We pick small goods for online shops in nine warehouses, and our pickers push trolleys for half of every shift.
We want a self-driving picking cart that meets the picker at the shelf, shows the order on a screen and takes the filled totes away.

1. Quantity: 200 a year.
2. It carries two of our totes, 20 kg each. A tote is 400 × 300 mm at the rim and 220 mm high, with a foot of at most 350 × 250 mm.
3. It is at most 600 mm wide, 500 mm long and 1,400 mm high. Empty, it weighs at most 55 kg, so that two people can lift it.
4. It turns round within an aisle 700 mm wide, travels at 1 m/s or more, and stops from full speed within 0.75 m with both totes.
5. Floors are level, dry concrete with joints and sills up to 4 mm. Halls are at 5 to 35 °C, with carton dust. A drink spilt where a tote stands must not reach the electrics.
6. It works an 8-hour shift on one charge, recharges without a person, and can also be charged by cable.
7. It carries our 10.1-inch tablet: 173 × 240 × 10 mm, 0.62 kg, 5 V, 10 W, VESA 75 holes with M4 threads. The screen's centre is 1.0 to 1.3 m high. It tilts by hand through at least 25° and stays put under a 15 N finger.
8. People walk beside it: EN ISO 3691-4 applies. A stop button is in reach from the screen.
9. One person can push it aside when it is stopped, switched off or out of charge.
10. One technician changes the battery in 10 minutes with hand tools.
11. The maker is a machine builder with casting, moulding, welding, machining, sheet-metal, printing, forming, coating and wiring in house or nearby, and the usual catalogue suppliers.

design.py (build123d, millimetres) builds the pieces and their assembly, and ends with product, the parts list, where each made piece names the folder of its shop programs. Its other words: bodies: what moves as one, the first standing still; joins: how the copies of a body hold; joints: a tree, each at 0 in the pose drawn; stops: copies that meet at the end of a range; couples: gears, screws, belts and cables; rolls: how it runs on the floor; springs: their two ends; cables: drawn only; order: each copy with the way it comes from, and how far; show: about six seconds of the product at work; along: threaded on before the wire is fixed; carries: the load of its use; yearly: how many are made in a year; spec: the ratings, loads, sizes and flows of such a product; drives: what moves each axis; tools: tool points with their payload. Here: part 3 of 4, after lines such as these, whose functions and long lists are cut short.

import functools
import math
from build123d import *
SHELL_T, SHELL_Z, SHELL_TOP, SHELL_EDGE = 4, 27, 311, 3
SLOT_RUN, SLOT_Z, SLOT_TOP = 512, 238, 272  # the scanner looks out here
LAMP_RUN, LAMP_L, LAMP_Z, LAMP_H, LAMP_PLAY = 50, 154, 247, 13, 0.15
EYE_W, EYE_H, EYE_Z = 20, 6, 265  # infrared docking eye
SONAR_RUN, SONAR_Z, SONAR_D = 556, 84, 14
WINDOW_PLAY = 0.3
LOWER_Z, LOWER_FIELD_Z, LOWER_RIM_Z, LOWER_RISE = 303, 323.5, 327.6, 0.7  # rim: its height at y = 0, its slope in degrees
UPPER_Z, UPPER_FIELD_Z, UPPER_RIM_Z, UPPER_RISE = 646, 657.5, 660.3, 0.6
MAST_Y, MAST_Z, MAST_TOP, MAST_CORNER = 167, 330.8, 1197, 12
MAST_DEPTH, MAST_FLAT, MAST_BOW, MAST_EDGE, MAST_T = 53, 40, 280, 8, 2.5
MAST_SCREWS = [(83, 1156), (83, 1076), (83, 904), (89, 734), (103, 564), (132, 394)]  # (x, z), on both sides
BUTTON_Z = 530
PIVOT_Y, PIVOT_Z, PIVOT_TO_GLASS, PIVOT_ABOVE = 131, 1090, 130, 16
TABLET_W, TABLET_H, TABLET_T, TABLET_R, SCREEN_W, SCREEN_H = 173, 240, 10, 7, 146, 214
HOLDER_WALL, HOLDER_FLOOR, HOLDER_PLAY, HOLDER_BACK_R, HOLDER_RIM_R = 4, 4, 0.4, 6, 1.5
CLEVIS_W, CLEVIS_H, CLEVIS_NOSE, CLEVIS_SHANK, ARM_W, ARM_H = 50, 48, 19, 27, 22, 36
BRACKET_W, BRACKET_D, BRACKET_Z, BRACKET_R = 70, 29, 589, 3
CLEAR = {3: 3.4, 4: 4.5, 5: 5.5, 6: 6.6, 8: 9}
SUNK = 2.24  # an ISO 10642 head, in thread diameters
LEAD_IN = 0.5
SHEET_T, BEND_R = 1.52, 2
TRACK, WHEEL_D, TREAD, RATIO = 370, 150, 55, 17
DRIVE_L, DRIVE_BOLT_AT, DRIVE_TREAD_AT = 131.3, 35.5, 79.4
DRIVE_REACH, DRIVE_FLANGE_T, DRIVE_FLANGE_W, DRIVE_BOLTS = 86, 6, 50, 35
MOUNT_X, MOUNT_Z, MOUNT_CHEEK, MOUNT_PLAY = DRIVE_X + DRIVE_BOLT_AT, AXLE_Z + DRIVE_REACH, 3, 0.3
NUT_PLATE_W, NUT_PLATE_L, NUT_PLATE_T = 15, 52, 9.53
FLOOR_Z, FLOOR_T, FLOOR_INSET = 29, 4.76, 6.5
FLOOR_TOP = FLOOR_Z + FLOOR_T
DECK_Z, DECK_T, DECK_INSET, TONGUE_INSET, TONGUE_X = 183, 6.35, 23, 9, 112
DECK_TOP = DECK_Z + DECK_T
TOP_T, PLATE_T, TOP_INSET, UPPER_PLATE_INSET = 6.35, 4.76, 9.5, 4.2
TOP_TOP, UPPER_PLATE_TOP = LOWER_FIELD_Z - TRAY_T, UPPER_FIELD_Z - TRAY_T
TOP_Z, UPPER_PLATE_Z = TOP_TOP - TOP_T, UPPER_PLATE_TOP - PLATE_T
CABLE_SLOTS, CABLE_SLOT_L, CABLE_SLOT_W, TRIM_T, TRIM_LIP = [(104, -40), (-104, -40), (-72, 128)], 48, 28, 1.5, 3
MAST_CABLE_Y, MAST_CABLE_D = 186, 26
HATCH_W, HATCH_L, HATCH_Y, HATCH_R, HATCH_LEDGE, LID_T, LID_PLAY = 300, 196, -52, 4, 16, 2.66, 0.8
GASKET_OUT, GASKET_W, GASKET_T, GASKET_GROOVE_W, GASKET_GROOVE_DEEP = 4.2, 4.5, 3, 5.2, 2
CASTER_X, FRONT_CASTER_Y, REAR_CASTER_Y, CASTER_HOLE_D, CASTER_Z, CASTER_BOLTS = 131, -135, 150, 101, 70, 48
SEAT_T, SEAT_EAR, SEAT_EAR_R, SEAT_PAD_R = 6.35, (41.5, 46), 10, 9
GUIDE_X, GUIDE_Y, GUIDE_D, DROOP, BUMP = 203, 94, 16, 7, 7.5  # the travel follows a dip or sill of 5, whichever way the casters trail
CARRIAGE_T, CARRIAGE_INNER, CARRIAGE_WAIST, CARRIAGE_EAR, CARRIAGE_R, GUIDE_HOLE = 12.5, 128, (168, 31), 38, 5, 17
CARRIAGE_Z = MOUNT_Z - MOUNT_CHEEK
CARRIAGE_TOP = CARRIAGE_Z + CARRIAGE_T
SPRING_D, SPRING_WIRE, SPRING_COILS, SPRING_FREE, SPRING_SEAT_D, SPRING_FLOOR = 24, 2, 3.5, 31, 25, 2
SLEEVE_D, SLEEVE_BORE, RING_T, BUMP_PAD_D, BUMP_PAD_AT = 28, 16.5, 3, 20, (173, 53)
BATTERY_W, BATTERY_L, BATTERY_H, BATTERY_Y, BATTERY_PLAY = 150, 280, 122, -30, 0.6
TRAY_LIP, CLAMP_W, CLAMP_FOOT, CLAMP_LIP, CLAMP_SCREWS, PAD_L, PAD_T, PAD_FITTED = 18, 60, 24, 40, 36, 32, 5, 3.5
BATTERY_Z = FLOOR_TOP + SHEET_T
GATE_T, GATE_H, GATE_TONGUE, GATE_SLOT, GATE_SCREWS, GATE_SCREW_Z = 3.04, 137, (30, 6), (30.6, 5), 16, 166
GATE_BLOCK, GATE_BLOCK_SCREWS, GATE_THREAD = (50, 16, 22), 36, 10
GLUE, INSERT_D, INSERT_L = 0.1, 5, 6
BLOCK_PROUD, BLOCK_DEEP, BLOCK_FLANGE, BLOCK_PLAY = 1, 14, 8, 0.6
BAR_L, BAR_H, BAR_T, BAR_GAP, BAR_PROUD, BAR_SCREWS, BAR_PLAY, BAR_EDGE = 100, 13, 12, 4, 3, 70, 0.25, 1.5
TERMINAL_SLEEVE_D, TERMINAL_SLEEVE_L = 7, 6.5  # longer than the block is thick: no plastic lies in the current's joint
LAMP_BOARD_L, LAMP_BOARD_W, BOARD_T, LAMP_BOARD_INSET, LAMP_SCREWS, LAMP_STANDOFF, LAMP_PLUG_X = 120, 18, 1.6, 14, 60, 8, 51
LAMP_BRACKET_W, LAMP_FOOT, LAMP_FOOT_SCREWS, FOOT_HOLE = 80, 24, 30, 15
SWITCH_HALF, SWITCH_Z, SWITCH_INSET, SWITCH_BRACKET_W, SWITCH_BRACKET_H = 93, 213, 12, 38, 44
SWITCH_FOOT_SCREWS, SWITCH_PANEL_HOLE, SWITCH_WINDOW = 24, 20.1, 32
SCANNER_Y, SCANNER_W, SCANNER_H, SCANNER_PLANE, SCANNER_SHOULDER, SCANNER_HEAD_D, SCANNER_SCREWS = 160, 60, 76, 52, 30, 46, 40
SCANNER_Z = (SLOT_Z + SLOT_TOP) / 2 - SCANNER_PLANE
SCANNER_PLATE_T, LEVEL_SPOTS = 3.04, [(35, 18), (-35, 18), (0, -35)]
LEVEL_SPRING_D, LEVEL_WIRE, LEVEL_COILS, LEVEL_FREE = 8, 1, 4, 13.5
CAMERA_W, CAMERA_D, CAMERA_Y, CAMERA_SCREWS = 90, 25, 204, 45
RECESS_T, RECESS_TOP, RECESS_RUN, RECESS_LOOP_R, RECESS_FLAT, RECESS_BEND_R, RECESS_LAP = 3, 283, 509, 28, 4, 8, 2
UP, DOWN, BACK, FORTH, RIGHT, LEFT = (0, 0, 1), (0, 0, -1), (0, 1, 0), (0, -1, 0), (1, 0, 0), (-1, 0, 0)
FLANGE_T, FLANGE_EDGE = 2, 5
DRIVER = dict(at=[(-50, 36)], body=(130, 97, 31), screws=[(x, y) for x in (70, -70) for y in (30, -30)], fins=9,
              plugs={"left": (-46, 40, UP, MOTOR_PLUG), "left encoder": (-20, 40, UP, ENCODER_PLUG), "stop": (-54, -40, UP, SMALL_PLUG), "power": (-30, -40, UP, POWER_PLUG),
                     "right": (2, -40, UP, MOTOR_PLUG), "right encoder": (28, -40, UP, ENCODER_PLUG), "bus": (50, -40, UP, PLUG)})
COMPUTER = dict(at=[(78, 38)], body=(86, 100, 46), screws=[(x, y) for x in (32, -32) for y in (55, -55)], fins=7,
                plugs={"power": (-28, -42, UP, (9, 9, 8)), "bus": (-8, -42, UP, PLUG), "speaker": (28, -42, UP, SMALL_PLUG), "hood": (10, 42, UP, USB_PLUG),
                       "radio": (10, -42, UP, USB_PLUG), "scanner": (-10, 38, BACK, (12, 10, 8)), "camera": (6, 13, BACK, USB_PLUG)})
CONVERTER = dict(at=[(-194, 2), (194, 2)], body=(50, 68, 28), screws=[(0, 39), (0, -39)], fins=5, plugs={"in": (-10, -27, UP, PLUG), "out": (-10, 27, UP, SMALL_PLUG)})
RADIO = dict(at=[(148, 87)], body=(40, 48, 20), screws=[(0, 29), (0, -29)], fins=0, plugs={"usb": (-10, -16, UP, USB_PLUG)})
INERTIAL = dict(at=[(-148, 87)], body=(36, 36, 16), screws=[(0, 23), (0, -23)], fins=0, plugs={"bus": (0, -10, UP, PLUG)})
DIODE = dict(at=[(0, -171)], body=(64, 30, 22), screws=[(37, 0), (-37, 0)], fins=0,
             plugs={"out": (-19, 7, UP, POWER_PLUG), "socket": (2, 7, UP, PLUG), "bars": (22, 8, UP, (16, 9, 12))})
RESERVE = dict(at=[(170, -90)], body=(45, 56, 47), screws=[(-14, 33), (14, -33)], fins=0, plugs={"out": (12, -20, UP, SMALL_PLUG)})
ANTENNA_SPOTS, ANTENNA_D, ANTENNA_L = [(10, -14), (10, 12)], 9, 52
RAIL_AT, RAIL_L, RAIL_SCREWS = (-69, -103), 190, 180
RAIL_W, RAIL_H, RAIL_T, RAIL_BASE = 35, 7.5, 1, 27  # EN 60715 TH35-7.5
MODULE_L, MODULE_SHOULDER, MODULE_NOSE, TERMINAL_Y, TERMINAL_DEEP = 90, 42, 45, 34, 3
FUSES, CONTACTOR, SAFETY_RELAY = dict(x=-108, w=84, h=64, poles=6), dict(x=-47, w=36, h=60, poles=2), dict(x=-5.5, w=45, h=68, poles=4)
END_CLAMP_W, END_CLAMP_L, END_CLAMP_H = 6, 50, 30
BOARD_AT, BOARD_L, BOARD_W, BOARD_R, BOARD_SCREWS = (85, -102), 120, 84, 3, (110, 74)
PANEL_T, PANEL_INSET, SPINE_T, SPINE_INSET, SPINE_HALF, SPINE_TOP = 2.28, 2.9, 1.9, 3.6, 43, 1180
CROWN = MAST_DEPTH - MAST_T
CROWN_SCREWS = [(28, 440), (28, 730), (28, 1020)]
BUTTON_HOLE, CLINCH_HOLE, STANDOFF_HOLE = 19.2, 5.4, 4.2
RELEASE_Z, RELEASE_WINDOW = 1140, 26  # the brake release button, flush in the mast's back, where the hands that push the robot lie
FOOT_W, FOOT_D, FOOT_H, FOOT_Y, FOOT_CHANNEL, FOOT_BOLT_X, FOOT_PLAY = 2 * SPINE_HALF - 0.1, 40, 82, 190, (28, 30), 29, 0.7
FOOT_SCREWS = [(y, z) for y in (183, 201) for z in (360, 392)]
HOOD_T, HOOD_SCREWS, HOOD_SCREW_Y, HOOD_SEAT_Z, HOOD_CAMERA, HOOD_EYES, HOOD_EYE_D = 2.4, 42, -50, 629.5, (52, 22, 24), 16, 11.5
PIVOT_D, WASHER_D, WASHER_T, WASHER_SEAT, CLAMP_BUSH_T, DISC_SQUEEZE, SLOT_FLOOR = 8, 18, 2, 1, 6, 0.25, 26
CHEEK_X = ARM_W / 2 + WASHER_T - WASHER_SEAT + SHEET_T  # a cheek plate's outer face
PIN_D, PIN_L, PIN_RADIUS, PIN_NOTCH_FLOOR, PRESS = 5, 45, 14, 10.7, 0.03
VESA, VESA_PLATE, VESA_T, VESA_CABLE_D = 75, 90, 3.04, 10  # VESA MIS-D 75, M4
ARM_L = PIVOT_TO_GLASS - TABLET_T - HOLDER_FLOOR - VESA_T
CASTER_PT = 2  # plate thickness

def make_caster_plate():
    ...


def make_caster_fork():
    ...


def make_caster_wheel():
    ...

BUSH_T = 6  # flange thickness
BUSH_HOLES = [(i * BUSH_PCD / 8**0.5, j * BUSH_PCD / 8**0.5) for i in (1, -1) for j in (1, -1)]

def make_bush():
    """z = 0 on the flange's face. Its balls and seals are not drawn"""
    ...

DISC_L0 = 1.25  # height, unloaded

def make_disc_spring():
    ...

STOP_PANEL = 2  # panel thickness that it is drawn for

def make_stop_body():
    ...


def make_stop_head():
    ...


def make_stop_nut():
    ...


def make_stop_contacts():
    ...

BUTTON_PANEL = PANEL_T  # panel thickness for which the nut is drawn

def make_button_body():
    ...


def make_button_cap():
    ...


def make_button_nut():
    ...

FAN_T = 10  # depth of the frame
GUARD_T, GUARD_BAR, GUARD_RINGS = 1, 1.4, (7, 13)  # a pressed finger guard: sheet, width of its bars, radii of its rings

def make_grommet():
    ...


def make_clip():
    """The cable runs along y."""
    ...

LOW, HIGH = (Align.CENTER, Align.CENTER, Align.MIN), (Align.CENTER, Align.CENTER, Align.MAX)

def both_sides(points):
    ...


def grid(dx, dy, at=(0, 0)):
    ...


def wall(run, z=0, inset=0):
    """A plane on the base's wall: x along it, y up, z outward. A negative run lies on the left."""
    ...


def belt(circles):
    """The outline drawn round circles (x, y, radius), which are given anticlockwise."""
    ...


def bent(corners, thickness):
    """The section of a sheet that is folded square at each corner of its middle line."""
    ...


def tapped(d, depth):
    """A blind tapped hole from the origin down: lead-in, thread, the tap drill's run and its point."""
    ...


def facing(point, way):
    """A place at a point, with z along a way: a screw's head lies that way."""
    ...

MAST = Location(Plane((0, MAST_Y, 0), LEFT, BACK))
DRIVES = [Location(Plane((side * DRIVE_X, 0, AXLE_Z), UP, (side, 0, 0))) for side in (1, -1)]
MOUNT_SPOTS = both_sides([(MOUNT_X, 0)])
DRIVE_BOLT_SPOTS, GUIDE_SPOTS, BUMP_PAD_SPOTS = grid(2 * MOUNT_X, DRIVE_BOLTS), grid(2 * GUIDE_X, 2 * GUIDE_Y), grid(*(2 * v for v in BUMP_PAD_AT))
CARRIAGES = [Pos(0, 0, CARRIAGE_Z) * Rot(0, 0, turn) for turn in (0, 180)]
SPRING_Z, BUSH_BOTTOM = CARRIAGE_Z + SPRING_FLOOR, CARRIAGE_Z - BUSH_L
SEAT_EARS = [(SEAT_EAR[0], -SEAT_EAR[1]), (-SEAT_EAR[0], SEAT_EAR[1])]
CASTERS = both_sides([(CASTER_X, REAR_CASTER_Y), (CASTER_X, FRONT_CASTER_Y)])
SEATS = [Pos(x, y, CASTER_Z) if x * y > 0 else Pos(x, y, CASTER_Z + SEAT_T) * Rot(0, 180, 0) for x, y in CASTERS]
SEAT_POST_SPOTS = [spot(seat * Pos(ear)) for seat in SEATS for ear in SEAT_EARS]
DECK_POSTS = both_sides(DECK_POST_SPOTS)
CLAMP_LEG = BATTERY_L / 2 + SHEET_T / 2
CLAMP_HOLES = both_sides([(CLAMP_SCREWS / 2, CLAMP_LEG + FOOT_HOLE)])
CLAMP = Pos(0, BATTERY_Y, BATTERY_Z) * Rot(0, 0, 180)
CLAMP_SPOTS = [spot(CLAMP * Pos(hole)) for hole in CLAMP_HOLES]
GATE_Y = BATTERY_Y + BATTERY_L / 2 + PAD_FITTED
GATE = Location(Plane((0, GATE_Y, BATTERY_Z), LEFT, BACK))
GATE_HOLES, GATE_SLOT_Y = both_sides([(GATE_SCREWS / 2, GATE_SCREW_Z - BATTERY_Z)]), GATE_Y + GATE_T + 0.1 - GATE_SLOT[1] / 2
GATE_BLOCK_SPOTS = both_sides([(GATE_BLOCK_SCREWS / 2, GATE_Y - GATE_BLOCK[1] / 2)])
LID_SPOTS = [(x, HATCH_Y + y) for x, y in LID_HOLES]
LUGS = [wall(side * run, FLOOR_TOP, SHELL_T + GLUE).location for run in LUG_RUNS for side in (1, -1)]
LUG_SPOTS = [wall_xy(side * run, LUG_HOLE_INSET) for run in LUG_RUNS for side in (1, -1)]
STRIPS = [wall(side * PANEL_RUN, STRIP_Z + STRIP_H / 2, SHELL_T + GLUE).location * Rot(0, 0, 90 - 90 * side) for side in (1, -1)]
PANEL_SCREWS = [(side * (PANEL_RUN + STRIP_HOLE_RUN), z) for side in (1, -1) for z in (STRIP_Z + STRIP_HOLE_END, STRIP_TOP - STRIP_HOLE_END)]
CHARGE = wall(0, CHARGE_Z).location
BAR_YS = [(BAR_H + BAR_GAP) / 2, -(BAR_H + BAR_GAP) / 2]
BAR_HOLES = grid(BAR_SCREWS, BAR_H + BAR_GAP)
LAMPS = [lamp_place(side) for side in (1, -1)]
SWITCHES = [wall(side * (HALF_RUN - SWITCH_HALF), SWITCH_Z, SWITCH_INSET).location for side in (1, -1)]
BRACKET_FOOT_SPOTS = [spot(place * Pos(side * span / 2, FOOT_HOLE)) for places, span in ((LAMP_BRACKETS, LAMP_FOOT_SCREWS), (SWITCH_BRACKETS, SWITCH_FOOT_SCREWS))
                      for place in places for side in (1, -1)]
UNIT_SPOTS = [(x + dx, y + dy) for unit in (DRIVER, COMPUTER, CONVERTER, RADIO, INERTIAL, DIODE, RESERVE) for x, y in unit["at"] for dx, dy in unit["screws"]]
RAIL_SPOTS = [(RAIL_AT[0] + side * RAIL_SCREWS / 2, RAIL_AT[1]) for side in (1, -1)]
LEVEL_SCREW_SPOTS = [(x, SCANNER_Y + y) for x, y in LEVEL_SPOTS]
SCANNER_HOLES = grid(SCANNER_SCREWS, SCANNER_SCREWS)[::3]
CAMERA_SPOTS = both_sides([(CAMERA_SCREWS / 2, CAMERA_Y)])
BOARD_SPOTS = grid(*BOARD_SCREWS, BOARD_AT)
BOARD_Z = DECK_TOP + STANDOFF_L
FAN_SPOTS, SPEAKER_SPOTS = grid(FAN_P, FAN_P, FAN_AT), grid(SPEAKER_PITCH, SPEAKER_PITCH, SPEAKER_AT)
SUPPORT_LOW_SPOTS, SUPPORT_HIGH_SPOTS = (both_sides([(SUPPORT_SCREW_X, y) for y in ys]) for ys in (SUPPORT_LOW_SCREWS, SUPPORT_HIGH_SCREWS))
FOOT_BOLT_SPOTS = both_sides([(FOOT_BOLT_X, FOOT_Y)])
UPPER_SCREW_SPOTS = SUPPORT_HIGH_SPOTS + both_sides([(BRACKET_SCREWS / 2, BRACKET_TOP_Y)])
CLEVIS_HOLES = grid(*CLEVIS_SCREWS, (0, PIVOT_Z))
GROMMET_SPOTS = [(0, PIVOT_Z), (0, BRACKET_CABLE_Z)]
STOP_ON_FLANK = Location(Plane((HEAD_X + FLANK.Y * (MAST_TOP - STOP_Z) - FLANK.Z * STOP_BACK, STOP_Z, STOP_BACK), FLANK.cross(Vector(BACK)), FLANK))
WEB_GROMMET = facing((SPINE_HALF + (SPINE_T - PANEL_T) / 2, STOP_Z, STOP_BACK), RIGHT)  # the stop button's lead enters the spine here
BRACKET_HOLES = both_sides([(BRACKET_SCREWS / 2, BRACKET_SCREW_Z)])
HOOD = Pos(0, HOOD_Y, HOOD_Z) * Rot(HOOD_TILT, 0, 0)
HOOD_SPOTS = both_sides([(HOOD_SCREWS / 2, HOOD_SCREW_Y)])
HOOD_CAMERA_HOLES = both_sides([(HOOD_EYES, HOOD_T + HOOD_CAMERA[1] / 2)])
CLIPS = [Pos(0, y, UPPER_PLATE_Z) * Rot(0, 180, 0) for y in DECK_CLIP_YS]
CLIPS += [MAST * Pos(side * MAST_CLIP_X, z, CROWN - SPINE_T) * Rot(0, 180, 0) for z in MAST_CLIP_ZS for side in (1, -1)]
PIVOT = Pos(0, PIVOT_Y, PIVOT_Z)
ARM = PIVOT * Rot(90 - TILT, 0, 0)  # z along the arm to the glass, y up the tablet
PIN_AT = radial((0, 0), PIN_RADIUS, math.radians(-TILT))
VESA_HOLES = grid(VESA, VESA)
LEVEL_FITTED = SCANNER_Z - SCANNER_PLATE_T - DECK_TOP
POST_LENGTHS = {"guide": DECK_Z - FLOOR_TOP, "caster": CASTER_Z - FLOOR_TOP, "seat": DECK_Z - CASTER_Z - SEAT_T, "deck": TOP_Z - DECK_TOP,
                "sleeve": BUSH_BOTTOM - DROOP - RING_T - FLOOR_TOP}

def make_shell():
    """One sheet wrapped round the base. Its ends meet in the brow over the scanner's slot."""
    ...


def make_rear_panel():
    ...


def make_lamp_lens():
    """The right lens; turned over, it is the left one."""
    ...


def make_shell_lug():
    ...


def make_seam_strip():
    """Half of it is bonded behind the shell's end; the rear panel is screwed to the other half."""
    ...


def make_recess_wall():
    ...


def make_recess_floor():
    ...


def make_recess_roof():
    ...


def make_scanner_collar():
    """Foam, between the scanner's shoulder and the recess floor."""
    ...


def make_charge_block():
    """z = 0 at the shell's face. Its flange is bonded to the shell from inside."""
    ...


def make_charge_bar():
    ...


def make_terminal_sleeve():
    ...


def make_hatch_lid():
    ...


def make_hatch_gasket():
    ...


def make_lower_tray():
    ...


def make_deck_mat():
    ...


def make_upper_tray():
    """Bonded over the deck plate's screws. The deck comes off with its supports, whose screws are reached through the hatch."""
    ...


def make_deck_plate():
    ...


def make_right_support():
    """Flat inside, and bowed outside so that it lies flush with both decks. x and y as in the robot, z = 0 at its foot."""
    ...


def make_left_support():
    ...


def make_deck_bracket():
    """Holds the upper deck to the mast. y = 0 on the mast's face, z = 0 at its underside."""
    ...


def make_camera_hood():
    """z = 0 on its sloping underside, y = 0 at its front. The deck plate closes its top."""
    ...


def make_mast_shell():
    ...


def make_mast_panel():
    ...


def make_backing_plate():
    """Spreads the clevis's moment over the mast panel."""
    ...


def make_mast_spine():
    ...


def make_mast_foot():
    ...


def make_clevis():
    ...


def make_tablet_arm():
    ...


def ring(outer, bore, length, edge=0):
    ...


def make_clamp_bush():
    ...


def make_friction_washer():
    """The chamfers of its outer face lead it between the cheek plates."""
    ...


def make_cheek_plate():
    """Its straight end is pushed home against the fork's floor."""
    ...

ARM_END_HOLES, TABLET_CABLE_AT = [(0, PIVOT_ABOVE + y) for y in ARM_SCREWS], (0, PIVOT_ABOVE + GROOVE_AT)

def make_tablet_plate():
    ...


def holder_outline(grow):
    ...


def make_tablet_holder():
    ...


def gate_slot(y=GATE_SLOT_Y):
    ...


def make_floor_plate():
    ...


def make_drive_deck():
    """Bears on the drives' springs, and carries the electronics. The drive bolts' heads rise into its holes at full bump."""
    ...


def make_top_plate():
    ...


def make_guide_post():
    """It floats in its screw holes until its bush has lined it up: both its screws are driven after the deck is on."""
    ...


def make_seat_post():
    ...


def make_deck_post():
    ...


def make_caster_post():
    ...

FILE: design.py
def make_stop_sleeve():
    return ring(SLEEVE_D, SLEEVE_BORE, POST_LENGTHS["sleeve"], LEAD_IN)


def make_stop_ring():
    return ring(SLEEVE_D, SLEEVE_BORE, RING_T)


def make_bump_pad():
    with BuildPart() as pad:
        Cylinder(BUMP_PAD_D / 2, DECK_Z - CARRIAGE_TOP - BUMP, align=LOW)
    return pad.part


def make_drive_spring():
    return ring(SPRING_D, SPRING_D - 2 * SPRING_WIRE, DECK_Z - SPRING_Z)


def make_levelling_spring():
    return ring(LEVEL_SPRING_D, LEVEL_SPRING_D - 2 * LEVEL_WIRE, LEVEL_FITTED)


def make_caster_seat():
    """A plate over a caster, with an ear for each post. Turned over, it serves the other side."""
    half = CASTER_BOLTS / 2
    with BuildPart() as plate:
        extrude(belt([(*SEAT_EARS[0], SEAT_EAR_R), (half, half, SEAT_PAD_R), (*SEAT_EARS[1], SEAT_EAR_R), (-half, -half, SEAT_PAD_R)]), SEAT_T, dir=UP)
        for spots, d in ((SEAT_EARS, CLEAR[6]), (grid(CASTER_BOLTS, CASTER_BOLTS), 6)):
            with Locations(*spots):
                Hole(d / 2)
    return plate.part


CARRIAGE_EARS, CARRIAGE_BOLTS = GUIDE_SPOTS[:2], DRIVE_BOLT_SPOTS[:2]
BUSH_SCREW_HOLES = [(x + dx, y + dy) for x, y in CARRIAGE_EARS for dx, dy in BUSH_HOLES]


def carriage_outline():
    """A waist over the hub drive's flange, and an arm out to each guide post."""
    half = CARRIAGE_EAR / 2
    inner, outer, near, far = GUIDE_X - half, GUIDE_X + half, GUIDE_Y - half, GUIDE_Y + half
    rear = [CARRIAGE_WAIST, (outer, near), (outer, far), (inner, far), (inner, near + CARRIAGE_R), (CARRIAGE_INNER, CARRIAGE_WAIST[1])]
    with BuildSketch() as outline:
        Polygon(*[(x, -y) for x, y in rear[::-1]], *rear, align=None)
        fillet(outline.vertices(), CARRIAGE_R)
    return outline.sketch.face()


def make_carriage():
    """The right one; turned round, it is the left one. z = 0 on the bushes' flanges. The groove below takes the hub drive's flange and sets its toe."""
    with BuildPart() as carriage:
        extrude(carriage_outline(), CARRIAGE_T, dir=UP)
        with Locations((MOUNT_X, 0)):
            Box(2 * GUIDE_Y, DRIVE_FLANGE_W + MOUNT_PLAY, MOUNT_CHEEK, align=LOW, mode=Mode.SUBTRACT)
        with Locations(*[(x, y, CARRIAGE_T) for x, y in CARRIAGE_EARS]):
            CounterBoreHole(GUIDE_HOLE / 2, SPRING_SEAT_D / 2, CARRIAGE_T - SPRING_FLOOR)
        for spots, d in ((CARRIAGE_BOLTS, CLEAR[8]), (BUSH_SCREW_HOLES, 4)):
            with Locations(*spots):
                Hole(d / 2)
    return carriage.part


def make_nut_plate():
    with BuildPart() as plate:
        with BuildSketch():
            RectangleRounded(NUT_PLATE_W, NUT_PLATE_L, 3)
        extrude(amount=NUT_PLATE_T)
        with Locations((0, DRIVE_BOLTS / 2), (0, -DRIVE_BOLTS / 2)):
            Hole(8 / 2)
    return plate.part


TRAY_SIDE, TRAY_L = BATTERY_W / 2 + BATTERY_PLAY + BEND_R / 2 + SHEET_T / 2, 2 * (CLAMP_LEG + CLAMP_FOOT)
TRAY_SECTION = [(-TRAY_SIDE, TRAY_LIP), (-TRAY_SIDE, SHEET_T / 2), (TRAY_SIDE, SHEET_T / 2), (TRAY_SIDE, TRAY_LIP)]
CLAMP_SECTION = [(y, z + SHEET_T / 2) for y, z in [(CLAMP_LEG - CLAMP_LIP, BATTERY_H + PAD_FITTED), (CLAMP_LEG, BATTERY_H + PAD_FITTED), (CLAMP_LEG, 0), (TRAY_L / 2, 0)]]


def make_battery_tray():
    with BuildPart() as tray:
        extrude(Plane.XZ * bent(TRAY_SECTION, SHEET_T), TRAY_L / 2, both=True)
        with Locations(*[(x, -y) for x, y in CLAMP_HOLES]):
            Hole(CLEAR[4] / 2)
        extrude(gate_slot(GATE_SLOT_Y - BATTERY_Y), SHEET_T, dir=UP, mode=Mode.SUBTRACT)
    return tray.part


def make_battery_clamp():
    with BuildPart() as clamp:
        extrude(Plane.YZ * bent(CLAMP_SECTION, SHEET_T), CLAMP_W / 2, both=True)
        with Locations(*CLAMP_HOLES):
            Hole(CLEAR[4] / 2)
    return clamp.part


def make_battery_gate():
    """y = 0 on the tray. Its tongue stands in the floor's slot, and its two screws face the rear opening."""
    with BuildPart() as gate:
        with BuildSketch():
            RectangleRounded(CLAMP_W, GATE_H, 3, align=(Align.CENTER, Align.MIN))
            with BuildSketch(mode=Mode.PRIVATE) as tongue:
                Rectangle(*GATE_TONGUE, align=(Align.CENTER, Align.MAX))
                chamfer(tongue.vertices().group_by(Axis.Y)[0], 2)
            add(tongue.sketch)
        extrude(amount=GATE_T)
        with Locations(*GATE_HOLES):
            Hole(CLEAR[4] / 2)
    return gate.part


GATE_BLOCK_THREADS = {DOWN: [(x, 0, 0) for x, _ in GATE_BLOCK_SPOTS], FORTH: [(x, GATE_BLOCK[1] / 2, GATE_SCREW_Z - DECK_Z) for x, _ in GATE_HOLES]}  # by the drill's way


def make_gate_block():
    """Hangs under the drive deck, clear of the battery's top."""
    with BuildPart() as block:
        Box(*GATE_BLOCK, align=HIGH)
        with Locations(*[facing(mouth, -Vector(way)) for way, mouths in GATE_BLOCK_THREADS.items() for mouth in mouths]):
            add(tapped(4, GATE_THREAD), mode=Mode.SUBTRACT)
    return block.part


def make_battery_pad():
    with BuildPart() as pad:
        Box(CLAMP_W - 4, PAD_L, PAD_T, align=LOW)
    return pad.part


def make_scanner_plate():
    with BuildPart() as plate:
        corners = [LEVEL_SPOTS[0], LEVEL_SPOTS[1], SCANNER_HOLES[1], LEVEL_SPOTS[2], (-SCANNER_HOLES[1][0], SCANNER_HOLES[1][1])]
        extrude(belt([(x, y, 8) for x, y in corners]), SCANNER_PLATE_T, dir=UP)
        for spots, d in ((LEVEL_SPOTS, CLEAR[4]), (SCANNER_HOLES, CLEAR[3])):
            with Locations(*spots):
                Hole(d / 2)
    return plate.part


def angle_section(height):
    return [(LAMP_FOOT, SHEET_T / 2), (SHEET_T / 2, SHEET_T / 2), (SHEET_T / 2, height)]


def angle_bracket(width, height, screws, holes, d):
    """An upright with its face at y = 0 and its foot toward +y; holes: (x, height) in the upright."""
    with BuildPart() as bracket:
        extrude(Plane.YZ * bent(angle_section(height), SHEET_T), width / 2, both=True)
        with Locations(*both_sides([(screws / 2, FOOT_HOLE)])):
            Hole(CLEAR[4] / 2)
        with Locations(*[facing((x, 0, z), FORTH) for x, z in holes]):
            Hole(d / 2)
    return bracket.part


LAMP_BRACKET = (LAMP_BRACKET_W, LAMP_Z - DECK_TOP + 8, LAMP_FOOT_SCREWS, both_sides([(LAMP_SCREWS / 2, LAMP_Z - DECK_TOP)]), STANDOFF_HOLE)
SWITCH_BRACKET = (SWITCH_BRACKET_W, SWITCH_BRACKET_H, SWITCH_FOOT_SCREWS, [(0, SWITCH_Z - DECK_TOP)], SWITCH_PANEL_HOLE)


def make_lamp_bracket():
    return angle_bracket(*LAMP_BRACKET)


def make_switch_bracket():
    return angle_bracket(*SWITCH_BRACKET)


BOARD_HOLE, LAMP_BOARD_HOLES = 3.2, both_sides([(LAMP_SCREWS / 2, 0)])


def bare_board(length, width, holes):
    with BuildPart() as board:
        with BuildSketch():
            RectangleRounded(length, width, BOARD_R)
            with Locations(*holes):
                Circle(BOARD_HOLE / 2, mode=Mode.SUBTRACT)
        extrude(amount=BOARD_T)
    return board.part


def make_controller_board():
    return bare_board(BOARD_L, BOARD_W, grid(*BOARD_SCREWS))


def make_lamp_board():
    return bare_board(LAMP_BOARD_L, LAMP_BOARD_W, LAMP_BOARD_HOLES)


# ---------------------------------------------------------------- bought: fasteners (the origin is under the head, or on top of a sunk one; the shank points down)
KEY, SMALL_KEY = {3: 2.5, 4: 3, 5: 4, 6: 5, 8: 6}, {3: 2, 4: 2.5, 5: 3, 6: 4, 8: 5}
CAP_HEAD, DOME_HEAD = {3: 5.5, 4: 7, 5: 8.5, 6: 10, 8: 13}, {3: (5.7, 1.65), 4: (7.6, 2.2), 8: (14, 4.4)}


def screw(d, length, head, key, socket):
    """head: its section from the shank out and up to the axis."""
    tip = 0.1 * d
    with BuildPart() as part:
        with BuildSketch(Plane.XZ):
            Polygon((0, -length), (d / 2 - tip, -length), (d / 2, tip - length), *head, align=None)
        revolve(axis=Axis.Z)
        with BuildSketch(Plane.XY.offset(head[-1][1])):
            RegularPolygon(key / 2, 6, major_radius=False)
        extrude(amount=-socket, mode=Mode.SUBTRACT)
    return part.part


@functools.cache
def make_cap_screw(d, length):  # ISO 4762
    r = CAP_HEAD[d] / 2
    return screw(d, length, [(d / 2, 0), (r, 0), (r, 0.9 * d), (r - 0.1 * d, d), (0, d)], KEY[d], 0.55 * d)


@functools.cache
def make_button_screw(d, length):  # ISO 7380
    wide, high = DOME_HEAD[d]
    return screw(d, length, [(d / 2, 0), (wide / 2, 0), (wide / 2, 0.15 * high), (0.4 * wide, 0.62 * high), (0.23 * wide, high), (0, high)], SMALL_KEY[d], 0.6 * high)


@functools.cache
def make_sunk_screw(d, length):  # ISO 10642
    return screw(d, length, [(d / 2, (1 - SUNK) * d / 2), (SUNK * d / 2, 0), (0, 0)], SMALL_KEY[d], 0.4 * d)


def make_dowel(d, length):  # ISO 2338, ISO 8734
    with BuildPart() as pin:
        Cylinder(d / 2, length, align=LOW)
        chamfer(pin.edges().filter_by(GeomType.CIRCLE), 0.1 * d)
    return pin.part


def turned(*section):
    """A round part from its half section, as (radius, z)."""
    with BuildPart() as part:
        with BuildSketch(Plane.XZ):
            Polygon(*section, align=None)
        revolve(axis=Axis.Z)
    return part.part


def make_insert():  # M4 heat-set insert
    return turned((2, -INSERT_L), (INSERT_D / 2, -INSERT_L), (INSERT_D / 2, 0), (2, 0))


def make_clinch_nut():  # M4
    return turned((2, -0.9), (CLINCH_HOLE / 2, -0.9), (CLINCH_HOLE / 2, 0), (3.95, 0), (3.95, 2), (2, 2))


def make_clinch_standoff():  # M3
    return ring(STANDOFF_HOLE, 3, LAMP_STANDOFF)


def make_edge_trim():
    """A rubber channel, laid round a slot in the drive deck."""
    with BuildPart() as trim:
        with BuildSketch(Plane.XY.offset(-TRIM_T), Plane.XY.offset(DECK_T)):
            SlotOverall(CABLE_SLOT_L + 2 * TRIM_LIP, CABLE_SLOT_W + 2 * TRIM_LIP)
        extrude(amount=TRIM_T)
        with BuildSketch():
            SlotOverall(CABLE_SLOT_L, CABLE_SLOT_W)
        extrude(amount=DECK_T)
        with BuildSketch():
            SlotOverall(CABLE_SLOT_L - 2 * TRIM_T, CABLE_SLOT_W - 2 * TRIM_T)
        extrude(amount=2 * DECK_T, both=True, mode=Mode.SUBTRACT)
    return trim.part


def make_snap_bush():
    r = MAST_CABLE_D / 2
    with BuildPart() as bush:
        add(turned((r - 1.5, -1.6), (r + 2, -1.6), (r + 2, 0), (r - 0.1, 0), (r - 0.1, TOP_T + 0.1), (r + 0.6, TOP_T + 0.1), (r - 0.6, TOP_T + 2.5), (r - 1.5, TOP_T + 2.5)))
        Box(5, 2 * r, 3 * TOP_T, align=(Align.CENTER, Align.MIN, Align.CENTER), mode=Mode.SUBTRACT)  # open, so that it closes to go in
    return bush.part


LUG_T = 0.8


def make_ring_terminal():  # M4; the wire leaves toward +x
    with BuildPart() as terminal:
        with BuildSketch():
            Circle(4.5)
            Rectangle(9, 5, align=(Align.MIN, Align.CENTER))
            Circle(2.15, mode=Mode.SUBTRACT)
        extrude(amount=LUG_T)
        with Locations(facing((8, 0, 3), RIGHT)):
            Cylinder(3, 13, align=LOW)
    return terminal.part


# ---------------------------------------------------------------- bought: hub drive (z along the axle, x toward the bracket's flange)
def make_drive_bracket():
    """Mounting bracket. This is the version of the drive that has no hand lever on its brake."""
    under = DRIVE_REACH - DRIVE_FLANGE_T
    with BuildPart() as bracket:
        with BuildSketch(Plane.XZ):
            Polygon((30, 12.5), (68, 12.5), (DRIVE_REACH, 24.4), (DRIVE_REACH, 51.4), (under, 51.4), (under, 27.6), (66, 18.5), (30, 18.5), align=None)
        extrude(amount=DRIVE_FLANGE_W / 2, both=True)
        with Locations((0, 0, 12.5)):
            Cylinder(45, 6, align=LOW)
        Cylinder(30, 40, mode=Mode.SUBTRACT)
        with Locations(*[facing((DRIVE_REACH, side * DRIVE_BOLTS / 2, DRIVE_BOLT_AT), RIGHT) for side in (1, -1)]):
            Hole(8.5 / 2, DRIVE_FLANGE_T)
    return bracket.part


DRIVE_GLANDS, GLAND_X, GLAND_Z = {"motor": (0, 11), "brake": (11, 7), "encoder": (-11, 7)}, 42, 6


def make_drive_cover():
    """Over the encoder and the brake, with the glands of the motor, brake and encoder leads."""
    with BuildPart() as cover:
        add(turned((0, 0), (35, 0), (36.5, 1.5), (36.5, 12.5), (34, 12.5), (34, 2), (0, 2)))
        for y, d in DRIVE_GLANDS.values():
            with Locations(facing((GLAND_X, y, GLAND_Z), RIGHT)):
                Cylinder(d / 2, 8, align=HIGH)
    return cover.part


def make_drive_encoder():
    return turned((5.1, 2), (22, 2), (22, 8), (5.1, 8))


def make_drive_brake():
    return turned((5.05, 10), (27, 10), (27, 18.5), (30, 18.5), (30, 40), (5.05, 40))


def make_drive_motor_case():
    return turned((30, 18.5), (38, 18.5), (38, 27), (35, 27), (35, 40), (52, 40), (52, 72), (49, 72), (49, 43), (30, 43))

def make_drive_stator():
    with BuildPart() as stator:
        add(turned((31, 46), (49, 46), (49, 68), (31, 68)))
        with PolarLocations(38, 12):
            Box(14, 6, 200, mode=Mode.SUBTRACT)
    return stator.part


def make_drive_rotor():
    return turned((0, 3), (5, 3), (5, 47), (30.4, 47), (30.4, 67), (5, 67), (5, 118), (0, 118))


def make_drive_gear_case():
    """Both gear stages lie in here."""
    return turned((5.05, 72), (52, 72), (52, 80), (42, 80), (42, 102), (18, 102), (18, 107), (15, 107), (15, 116), (5.05, 116))


def make_drive_inner_bearing():
    return turned((35, 27), (44.95, 27), (44.95, 37), (35, 37))


def make_drive_outer_bearing():
    return turned((15, 107), (23.45, 107), (23.45, 116), (15, 116))


def make_drive_inner_hub():
    with BuildPart() as hub:
        add(turned((41, 25), (58, 25), (62, 35), (66.4, 36), (66.4, 52), (54, 52), (54, 38), (45, 38), (45, 26.9), (41, 26.9)))
        with PolarLocations(60, 6):
            Cylinder(4, 76, mode=Mode.SUBTRACT)
    return hub.part


def make_drive_outer_hub():
    return turned((54, 52), (66, 52), (66, 107), (65.2, 107), (65.2, 113.5), (58, 115), (58, 122.3), (42, 123), (40.2, DRIVE_L), (0, DRIVE_L),
                  (0, 119), (20, 119), (20, 116.1), (23.5, 116.1), (23.5, 106), (54, 106))


def make_drive_ring_gear():
    return turned((42.3, 86), (54, 86), (54, 100), (42.3, 100))


def make_drive_tyre():
    with BuildPart() as tyre:
        with Locations((0, 0, DRIVE_TREAD_AT + 0.1)):
            Cylinder(WHEEL_D / 2, TREAD)
            chamfer(tyre.edges().filter_by(GeomType.CIRCLE), 1.5)
            Hole(66)
            with PolarLocations(WHEEL_D / 2, 24, start_angle=7.5):  # chevron tread
                with Locations(*[Location((0, 0, side * 13.5), (side * 25, 0, 0)) for side in (1, -1)]):
                    Box(4, 3, 23, mode=Mode.SUBTRACT)
    return tyre.part


# ---------------------------------------------------------------- bought: electrics
BATTERY_PLUG, HANDLE_X, HANDLE = (-61, BATTERY_L / 2 + 14, 112), 52, (100, 34, 8, 14)  # handle: height, how far out, bar, width


def make_battery():
    with BuildPart() as battery:
        Box(BATTERY_W, BATTERY_L, BATTERY_H, align=LOW)
        fillet(battery.edges(), 4)
        with Locations(BATTERY_PLUG):
            Box(26, 28, 34, align=HIGH)
        high, out, bar, wide = HANDLE
        with BuildSketch(Plane.YZ.offset(HANDLE_X)):
            with Locations((BATTERY_L / 2, BATTERY_H / 2)):
                RectangleRounded(2 * out, high, 1.5 * bar)
                RectangleRounded(2 * (out - bar), high - 2 * bar, 0.5 * bar, mode=Mode.SUBTRACT)
        extrude(amount=wide / 2, both=True)
    return battery.part


def plug_place(unit, name):
    """A plug stands at (x, y) on a unit's lid, or at (x, z) on its back."""
    u, v, way, _ = unit["plugs"][name]
    return Location(Plane((u, v, unit["body"][2]) if way == UP else (u, unit["body"][1] / 2, v), RIGHT, way))


def boxed_unit(unit):
    """A case on a flange, with cooling ribs, and a keyed plug in each socket."""
    wide, deep, high = unit["body"]
    reach = [max(abs(s[k]) for s in unit["screws"]) + FLANGE_EDGE for k in (0, 1)]
    with BuildPart() as case:
        with BuildSketch():
            RectangleRounded(wide, deep, 3)
        extrude(amount=high)
        with BuildSketch():
            RectangleRounded(max(wide, 2 * reach[0]), max(deep, 2 * reach[1]), 3)
            with Locations(*unit["screws"]):
                Circle(CLEAR[4] / 2, mode=Mode.SUBTRACT)
        extrude(amount=FLANGE_T)
        if unit["fins"]:
            with Locations((0, 0, high)):
                with GridLocations(wide / (unit["fins"] + 1), 0, unit["fins"], 1):
                    Box(wide / (2 * unit["fins"] + 2), deep - 32, 12, mode=Mode.SUBTRACT)
        for name, (*_, size) in unit["plugs"].items():
            with Locations(plug_place(unit, name)):
                Box(*size, align=LOW)
                Box(size[0] + 3, size[1] + 3, 3, align=LOW)
                with Locations((0, size[1] / 2)):
                    Box(3, 2, size[2], align=LOW)
    return case.part


def make_motor_driver():
    return boxed_unit(DRIVER)


def make_computer():
    return boxed_unit(COMPUTER)


def make_converter():
    return boxed_unit(CONVERTER)


def make_inertial_unit():
    return boxed_unit(INERTIAL)


def make_charge_diode():
    return boxed_unit(DIODE)


def make_reserve_battery():
    return boxed_unit(RESERVE)


def make_radio():
    return boxed_unit(RADIO)


def make_antenna():
    return turned((0, 0), (ANTENNA_D / 2, 0), (ANTENNA_D / 2, 14), (3, ANTENNA_L - 2), (1.5, ANTENNA_L), (0, ANTENNA_L))


def make_rail():
    lip, base = RAIL_W / 2, RAIL_BASE / 2
    half = [(base, 0), (base, RAIL_H - RAIL_T), (lip, RAIL_H - RAIL_T), (lip, RAIL_H), (base - RAIL_T, RAIL_H), (base - RAIL_T, RAIL_T)]
    with BuildPart() as rail:
        with BuildSketch(Plane.YZ):
            Polygon(*half, *[(-y, z) for y, z in half[::-1]], align=None)
        extrude(amount=RAIL_L / 2, both=True)
        with Locations(*both_sides([(RAIL_SCREWS / 2, 0)])):
            Hole(CLEAR[4] / 2)
    return rail.part


def terminal_x(module, pole):
    return (pole - (module["poles"] - 1) / 2) * module["w"] / module["poles"]


def rail_catch(end):
    """The right half of a foot that snaps under the rail's lips, from the lip's edge out to the end of the case."""
    lip = RAIL_W / 2
    return [(lip + 0.1, 0), (lip + 0.1, -RAIL_T - 0.05), (lip - 0.6, -RAIL_T - 0.05), (lip + 0.6, -4), (end, -4)]


def make_end_clamp():
    """Keeps the modules from sliding along the rail. The steel claw that bites the rail is not drawn"""
    half = [*rail_catch(END_CLAMP_L / 2), (END_CLAMP_L / 2, END_CLAMP_H)]
    with BuildPart() as clamp:
        with BuildSketch(Plane.YZ):
            Polygon(*half, *[(-y, z) for y, z in half[::-1]], align=None)
        extrude(amount=END_CLAMP_W / 2, both=True)
    return clamp.part


def rail_module(module):
    """z = 0 on the rail's lips, under which its catches snap. A terminal for each pole lies in each shoulder."""
    end, nose = MODULE_L / 2, MODULE_NOSE / 2
    half = [*rail_catch(end), (end, MODULE_SHOULDER), (nose, MODULE_SHOULDER), (nose, module["h"])]
    with BuildPart() as case:
        with BuildSketch(Plane.YZ):
            Polygon(*half, *[(-y, z) for y, z in half[::-1]], align=None)
        extrude(amount=module["w"] / 2, both=True)
        for pole in range(module["poles"]):
            with Locations(*[(terminal_x(module, pole), side * TERMINAL_Y, MODULE_SHOULDER) for side in (1, -1)]):
                Box(module["w"] / module["poles"] - 4, 11, 2 * TERMINAL_DEEP, mode=Mode.SUBTRACT)
            with Locations((terminal_x(module, pole), 0, module["h"])):
                Box(module["w"] / module["poles"] - 3, 32, 2, mode=Mode.SUBTRACT)
    return case.part


def make_fuse_block():
    return rail_module(FUSES)


def make_contactor():
    return rail_module(CONTACTOR)


def make_safety_relay():
    return rail_module(SAFETY_RELAY)


UNIT_THREAD, SCANNER_PLUGS = 6, {"network": ((SCANNER_W / 2 + 6, -10, 12), RIGHT), "safety": ((-15, -SCANNER_W / 2 - 6, 12), FORTH)}


def make_scanner():
    r = SCANNER_HEAD_D / 2
    with BuildPart() as scanner:
        with BuildSketch():
            RectangleRounded(SCANNER_W, SCANNER_W, 4)
        extrude(amount=SCANNER_SHOULDER)
        add(turned((0, SCANNER_SHOULDER), (r, SCANNER_SHOULDER), (r, 39), (r - 2, 65), (r - 1, 65), (r - 1, SCANNER_H - 3), (r - 4, SCANNER_H), (0, SCANNER_H)))
        with Locations(*[facing(*plug) for plug in SCANNER_PLUGS.values()]):
            Cylinder(5, 6, align=HIGH)
        with Locations(*SCANNER_HOLES):
            Hole(3 / 2, UNIT_THREAD)
    return scanner.part


CAMERA_PLUG = (CAMERA_W / 2 + 5, -8, CAMERA_D / 2)  # an angled plug in its end


def make_depth_camera():
    with BuildPart() as camera:
        with BuildSketch(Plane.XZ):
            with Locations((0, CAMERA_D / 2)):
                RectangleRounded(CAMERA_W, CAMERA_D, 9)
        extrude(amount=CAMERA_D / 2, both=True)
        with Locations(*[facing((x, CAMERA_D / 2, CAMERA_D / 2), BACK) for x in (-32, -17, 8, 32)]):
            Hole(5, 1)
        with Locations(CAMERA_PLUG):
            Box(10, 14, 7, align=(Align.CENTER, Align.MIN, Align.CENTER))
        with Locations(*both_sides([(CAMERA_SCREWS / 2, 0)])):
            Hole(3 / 2, UNIT_THREAD)
    return camera.part


HOOD_PLUG = (0, HOOD_T + HOOD_CAMERA[1] + 8, HOOD_T + 16)


def make_deck_camera():
    """As it lies in the hood."""
    with BuildPart() as camera:
        with Locations((0, HOOD_T, HOOD_T)):
            Box(*HOOD_CAMERA, align=(Align.CENTER, Align.MIN, Align.MIN))
        fillet(camera.edges().filter_by(Axis.Y), 3)
        with Locations(*[facing((k * HOOD_EYES, HOOD_T, HOOD_T + HOOD_CAMERA[2] / 2), FORTH) for k in (-1, 0, 1)]):
            Hole(4, 1)
        with Locations(HOOD_PLUG):
            Box(11, 8, 7, align=(Align.CENTER, Align.MAX, Align.CENTER))
        with Locations(*[(x, y, HOOD_T) for x, y in HOOD_CAMERA_HOLES]):
            Hole(3 / 2, UNIT_THREAD)
    return camera.part


SONAR_DEEP, EYE_DEEP = 13, 14


def make_sonar():
    r = SONAR_D / 2 - 0.2
    return turned((0, -SONAR_DEEP), (r, -SONAR_DEEP), (r, 0), (8.5, 0), (8.5, 1.5), (7, 3), (0, 3))


def make_docking_eye():
    with BuildPart() as eye:
        Box(EYE_W - 2 * WINDOW_PLAY, EYE_H - 2 * WINDOW_PLAY, EYE_DEEP, align=HIGH)
        with Locations((0, 0, -SHELL_T - 2 * GLUE)):
            Box(EYE_W + 10, EYE_H + 12, EYE_DEEP - SHELL_T - 2 * GLUE, align=HIGH)
    return eye.part


SCREEN_T = 0.6


def make_tablet():
    with BuildPart() as tablet:
        extrude(holder_outline(0), TABLET_T)
        with Locations((0, 0, TABLET_T)):
            Box(SCREEN_W, SCREEN_H, 2 * SCREEN_T, mode=Mode.SUBTRACT)
        with Locations(*VESA_HOLES):
            Hole(4 / 2, UNIT_THREAD + 1)
        with Locations(TABLET_CABLE_AT):  # its socket
            Hole(3.5, 2)
    return tablet.part


def make_screen():
    with BuildPart() as screen:
        Box(SCREEN_W, SCREEN_H, SCREEN_T, align=HIGH)
    return screen.part


# ---------------------------------------------------------------- fasteners: standard, thread, length and places
# Screws between metal pieces have medium thread-locker on them, but for those of the scanner's levelling and the battery's gate, which springs and pad hold.
# Screws that pass through plastic or go into its inserts are driven dry, and have a nylon patch.
def at(spots, z, way=UP):
    return [Pos(x, y, z) if way == UP else facing((x, y, z), way) for x, y in spots]


def on(place, spots, z, way=UP):
    return [place * p for p in at(spots, z, way)]


HOLDER = ARM * Pos(0, -PIVOT_ABOVE, ARM_L + VESA_T)
CASTER_PLACES = [Pos(x, y, CASTER_Z) * Rot(0, 0, 90) for x, y in CASTERS]
BUSHES = at(GUIDE_SPOTS, CARRIAGE_Z)
STOP, BUTTON, RELEASE = MAST * STOP_ON_FLANK, MAST * facing((0, BUTTON_Z, 0), DOWN), MAST * Pos(0, RELEASE_Z, CROWN)
SOCKET = SWITCHES[1] * Pos(0, 0, -SHEET_T)
BAR_BACK = BLOCK_PROUD + BAR_PROUD - BAR_T
TERMINALS = [CHARGE * Pos(-BAR_SCREWS / 2, y, BAR_BACK - TERMINAL_SLEEVE_L) * Rot(180, 0, 0) for y in BAR_YS]
SONARS = [wall(side * SONAR_RUN, SONAR_Z).location for side in (1, -1)]
CLAMP_X = -CHEEK_X - CLAMP_BUSH_T
CAP, DOME, FLUSH = "ISO4762", "ISO7380", "ISO10642"
SCREWS = {
    "Guide screw": (CAP, 6, 16, at(GUIDE_SPOTS, FLOOR_Z, DOWN)),
    "Stack screw": (CAP, 6, 60, at(SEAT_POST_SPOTS, FLOOR_Z, DOWN)),
    "Seat screw": (CAP, 6, 8, [p for spot in CASTERS for p in at(grid(CASTER_BOLTS, CASTER_BOLTS, spot), CASTER_Z - CASTER_PT, DOWN)]),
    "Bush screw": (CAP, 4, 16, [p for bush in BUSHES for p in on(bush, BUSH_HOLES, -BUSH_T, DOWN)]),
    "Battery screw": (CAP, 4, 8, at(CLAMP_SPOTS, BATTERY_Z + SHEET_T)),
    "Gate block screw": (CAP, 4, 14, at(GATE_BLOCK_SPOTS, DECK_TOP)),
    "Gate screw": (CAP, 4, 10, on(GATE, GATE_HOLES, GATE_T)),
    "Drive bolt": (CAP, 8, 25, at(DRIVE_BOLT_SPOTS, CARRIAGE_TOP)),
    "Seat post screw": (FLUSH, 6, 16, at(SEAT_POST_SPOTS, DECK_TOP)),
    "Deck post screw": (FLUSH, 6, 16, at(DECK_POSTS, DECK_Z, DOWN)),
    "Deck screw": (CAP, 6, 16, at(GUIDE_SPOTS, DECK_TOP)),
    "Unit screw": (CAP, 4, 8, at(UNIT_SPOTS, DECK_TOP + FLANGE_T)),
    "Rail screw": (CAP, 4, 8, at(RAIL_SPOTS, DECK_TOP + RAIL_T)),
    "Bracket foot screw": (CAP, 4, 8, at(BRACKET_FOOT_SPOTS, DECK_TOP + SHEET_T)),
    "Board screw": (DOME, 3, 6, at(BOARD_SPOTS, BOARD_Z + BOARD_T)),
    "Lamp screw": (DOME, 3, 6, [p for lamp in LAMPS for p in on(lamp, LAMP_BOARD_HOLES, 0)]),
    "Fan screw": (CAP, 3, 16, at(FAN_SPOTS, DECK_TOP + FAN_T + GUARD_T)),
    "Speaker screw": (CAP, 3, 6, at(SPEAKER_SPOTS, DECK_TOP + 0.8)),
    "Scanner screw": (CAP, 3, 8, on(Pos(0, SCANNER_Y), SCANNER_HOLES, SCANNER_Z - SCANNER_PLATE_T, DOWN)),
    "Levelling screw": (CAP, 4, 20, at(LEVEL_SCREW_SPOTS, SCANNER_Z)),
    "Depth camera screw": (CAP, 3, 10, at(CAMERA_SPOTS, DECK_Z, DOWN)),
    "Bar screw": (CAP, 4, 12, [CHARGE * facing((x, y, -BLOCK_DEEP if x > 0 else BAR_BACK - TERMINAL_SLEEVE_L - LUG_T), DOWN) for x, y in BAR_HOLES]),
    "Lug screw": (DOME, 4, 10, at(LUG_SPOTS, FLOOR_Z, DOWN)),
    "Rear panel screw": (DOME, 4, 10, [wall(run, z).location for run, z in PANEL_SCREWS]),
    "Support screw": (CAP, 5, 16, at(SUPPORT_LOW_SPOTS, TOP_Z, DOWN)),
    "Foot bolt": (CAP, 8, 20, at(FOOT_BOLT_SPOTS, TOP_Z, DOWN)),
    "Top plate screw": (FLUSH, 6, 16, at(DECK_POSTS, TOP_TOP)),
    "Lid screw": (FLUSH, 3, 8, at(LID_SPOTS, TOP_TOP + LID_T)),
    "Spine screw": (CAP, 5, 12, [facing((side * (SPINE_HALF + SPINE_T), y, z), (side, 0, 0)) for side in (1, -1) for y, z in FOOT_SCREWS]),
    "Clevis screw": (CAP, 4, 16, on(MAST, CLEVIS_HOLES, PANEL_T + PLATE_T)),
    "Deck bracket screw": (CAP, 5, 12, on(MAST, BRACKET_HOLES, PANEL_T)),
    "Mast panel screw": (DOME, 4, 8, on(MAST, both_sides(MAST_SCREWS), 0, DOWN)),
    "Mast shell screw": (DOME, 4, 8, on(MAST, both_sides(CROWN_SCREWS), MAST_DEPTH)),
    "Deck camera screw": (DOME, 3, 6, on(HOOD, HOOD_CAMERA_HOLES, 0, DOWN)),
    "Hood screw": (CAP, 4, 25, at(HOOD_SPOTS, HOOD_SEAT_Z, DOWN)),
    "Deck plate screw": (FLUSH, 5, 16, at(UPPER_SCREW_SPOTS, UPPER_PLATE_TOP)),
    "Pivot screw": (DOME, PIVOT_D, 45, [PIVOT * facing((CLAMP_X - DISC_L0 + DISC_SQUEEZE, 0, 0), LEFT)]),
    "Arm screw": (DOME, 4, 12, on(HOLDER, ARM_END_HOLES, 0)),
    "Tablet screw": (DOME, 4, 12, on(HOLDER, VESA_HOLES, -VESA_T, DOWN)),
}


def placed(piece, places):
    return [place * piece for place in places]


def screws(name):
    standard, d, length, places = SCREWS[name]
    return placed({CAP: make_cap_screw, DOME: make_button_screw, FLUSH: make_sunk_screw}[standard](d, length), places)


if __name__ == "__main__":
    assembly = Compound(children=[
        Pos(0, 0, SHELL_Z) * make_shell(),  # Shell-1
        Pos(0, 0, SHELL_Z) * make_rear_panel(),  # Rear panel-1
        *placed(make_lamp_lens(), [Pos(0, 0, LAMP_Z) * Rot(0, turn, 0) for turn in (0, 180)]),  # Lamp lens
        *placed(make_shell_lug(), LUGS),  # Shell lug
        *placed(make_insert(), at(LUG_SPOTS, FLOOR_TOP, DOWN)),  # Lug insert
        *placed(make_seam_strip(), STRIPS),  # Seam strip
        *placed(make_insert(), [wall(run, z, SHELL_T + GLUE).location for run, z in PANEL_SCREWS]),  # Strip insert
        CHARGE * make_charge_block(),  # Charge block-1
        *placed(make_charge_bar(), [CHARGE * Pos(0, y, BAR_BACK) for y in BAR_YS]),  # Charge bar
        *placed(make_terminal_sleeve(), on(CHARGE, [(-BAR_SCREWS / 2, y) for y in BAR_YS], BAR_BACK, DOWN)),  # Terminal sleeve
        *placed(make_ring_terminal(), TERMINALS),  # Ring terminal
        wall(0, EYE_Z).location * make_docking_eye(),  # Docking eye-1
        *placed(make_sonar(), SONARS),  # Sonar
        Pos(0, 0, SLOT_Z - RECESS_T) * make_recess_floor(),  # Recess floor-1
        Pos(0, 0, SLOT_Z) * make_recess_wall(),  # Recess wall-1
        Pos(0, 0, RECESS_TOP) * make_recess_roof(),  # Recess roof-1
        Pos(0, SCANNER_Y, SCANNER_Z + SCANNER_SHOULDER) * make_scanner_collar(),  # Scanner collar-1
        Pos(0, 0, LOWER_Z) * make_lower_tray(),  # Lower tray-1
        Pos(0, HATCH_Y, TOP_TOP) * make_hatch_lid(),  # Hatch lid-1
        Pos(0, HATCH_Y, TOP_TOP - GASKET_GROOVE_DEEP) * make_hatch_gasket(),  # Hatch gasket-1
        Pos(0, 0, TOP_TOP + LID_T) * make_deck_mat(),  # Deck mat-1
        Pos(0, MAST_CABLE_Y, TOP_Z) * make_snap_bush(),  # Snap bush-1
        Pos(0, 0, TOP_Z) * make_top_plate(),  # Top plate-1
        Pos(0, 0, TOP_TOP) * make_right_support(),  # Right support-1
        Pos(0, 0, TOP_TOP) * make_left_support(),  # Left support-1
        Pos(0, 0, UPPER_Z) * make_upper_tray(),  # Upper tray-1
        Pos(0, 0, UPPER_PLATE_Z) * make_deck_plate(),  # Deck plate-1
        Pos(0, MAST_Y, BRACKET_Z) * make_deck_bracket(),  # Deck bracket-1
        HOOD * make_camera_hood(),  # Camera hood-1
        HOOD * make_deck_camera(),  # Deck camera-1
        *placed(make_clip(), CLIPS),  # Cable clip
        Pos(0, FOOT_Y, TOP_TOP) * make_mast_foot(),  # Mast foot-1
        MAST * make_mast_spine(),  # Mast spine-1
        MAST * make_mast_panel(),  # Mast panel-1
        MAST * Pos(0, PIVOT_Z, PANEL_T) * make_backing_plate(),  # Backing plate-1
        *placed(make_grommet(), on(MAST, GROMMET_SPOTS, 0) + [MAST * WEB_GROMMET]),  # Grommet
        MAST * make_mast_shell(),  # Mast shell-1
        *placed(make_clinch_nut(), on(MAST, both_sides(MAST_SCREWS), PANEL_T + SPINE_T)),  # Flange nut
        *placed(make_clinch_nut(), on(MAST, both_sides(CROWN_SCREWS), CROWN - SPINE_T, DOWN)),  # Crown nut
        STOP * make_stop_body(),  # Stop button body-1
        STOP * make_stop_head(),  # Stop button head-1
        STOP * Pos(0, 0, STOP_PANEL - MAST_T) * make_stop_nut(),  # Stop button nut-1
        STOP * make_stop_contacts(),  # Stop button contacts-1
        BUTTON * make_button_body(),  # Start button body-1
        BUTTON * make_button_cap(),  # Start button cap-1
        BUTTON * make_button_nut(),  # Start button nut-1
        RELEASE * make_button_body(),  # Release button body-1
        RELEASE * make_button_cap(),  # Release button cap-1
        RELEASE * Pos(0, 0, BUTTON_PANEL - SPINE_T) * make_button_nut(),  # Release button nut-1
        PIVOT * make_clevis(),  # Clevis-1
        ARM * make_tablet_arm(),  # Tablet arm-1
        *placed(make_friction_washer(), [PIVOT * facing((side * (ARM_W / 2 - WASHER_SEAT), 0, 0), (side, 0, 0)) for side in (1, -1)]),  # Friction washer
        *placed(make_cheek_plate(), [PIVOT * Plane.YZ.offset(x).location for x in (CHEEK_X - SHEET_T, -CHEEK_X)]),  # Cheek plate
        PIVOT * facing((-CHEEK_X, 0, 0), LEFT) * make_clamp_bush(),  # Clamp bush-1
        PIVOT * facing((CLAMP_X, 0, 0), LEFT) * make_disc_spring(),  # Disc spring-1
        PIVOT * facing((-CLEVIS_W / 2, *PIN_AT), RIGHT) * make_dowel(PIN_D, PIN_L),  # Stop pin-1
        HOLDER * Pos(0, 0, -VESA_T) * make_tablet_plate(),  # Tablet plate-1
        HOLDER * make_tablet_holder(),  # Tablet holder-1
        HOLDER * Pos(0, 0, HOLDER_FLOOR) * make_tablet(),  # Tablet-1
        HOLDER * Pos(0, 0, HOLDER_FLOOR + TABLET_T) * make_screen(),  # Tablet screen-1
        Pos(0, 0, FLOOR_Z) * make_floor_plate(),  # Floor plate-1
        *placed(make_guide_post(), at(GUIDE_SPOTS, FLOOR_TOP)),  # Guide post
        *placed(make_stop_sleeve(), at(GUIDE_SPOTS, FLOOR_TOP)),  # Stop sleeve
        *placed(make_stop_ring(), at(GUIDE_SPOTS, FLOOR_TOP + POST_LENGTHS["sleeve"])),  # Stop ring
        *placed(make_carriage(), CARRIAGES),  # Carriage
        *placed(make_bush(), BUSHES),  # Carriage bush
        *placed(make_drive_spring(), at(GUIDE_SPOTS, SPRING_Z)),  # Drive spring
        *placed(make_bump_pad(), at(BUMP_PAD_SPOTS, DECK_Z, DOWN)),  # Bump pad
        *placed(make_caster_post(), at(SEAT_POST_SPOTS, FLOOR_TOP)),  # Caster post
        *placed(make_caster_seat(), SEATS),  # Caster seat
        *placed(make_seat_post(), at(SEAT_POST_SPOTS, CASTER_Z + SEAT_T)),  # Seat post
        *placed(make_caster_plate(), CASTER_PLACES),  # Caster plate
        *placed(make_caster_fork(), CASTER_PLACES),  # Caster fork
        *placed(make_caster_wheel(), CASTER_PLACES),  # Caster wheel
        Pos(0, BATTERY_Y, FLOOR_TOP) * make_battery_tray(),  # Battery tray-1
        Pos(0, BATTERY_Y, BATTERY_Z) * make_battery(),  # Battery-1
        CLAMP * make_battery_clamp(),  # Battery clamp-1
        GATE * make_battery_gate(),  # Battery gate-1
        Pos(0, GATE_Y - GATE_BLOCK[1] / 2, DECK_Z) * make_gate_block(),  # Gate block-1
        CLAMP * Pos(0, CLAMP_LEG - CLAMP_LIP + PAD_L / 2 + 1, BATTERY_H + PAD_FITTED - PAD_T) * make_battery_pad(),  # Battery pad-1
        GATE * Pos(0, BATTERY_H / 2, -PAD_T) * make_battery_pad(),  # Battery pad-2
        Pos(0, 0, DECK_Z) * make_drive_deck(),  # Drive deck-1
        *placed(make_edge_trim(), at(CABLE_SLOTS, DECK_Z)),  # Edge trim
        *placed(make_deck_post(), at(DECK_POSTS, DECK_TOP)),  # Deck post
        *placed(make_nut_plate(), at(MOUNT_SPOTS, MOUNT_Z - DRIVE_FLANGE_T - NUT_PLATE_T)),  # Nut plate
        *placed(make_drive_bracket(), DRIVES),  # Drive bracket
        *placed(make_drive_cover(), DRIVES),  # Drive cover
        *placed(make_drive_encoder(), DRIVES),  # Drive encoder
        *placed(make_drive_brake(), DRIVES),  # Drive brake
        *placed(make_drive_motor_case(), DRIVES),  # Drive motor case
        *placed(make_drive_stator(), DRIVES),  # Drive stator

        *placed(make_drive_rotor(), DRIVES),  # Drive rotor
        *placed(make_drive_gear_case(), DRIVES),  # Drive gear case
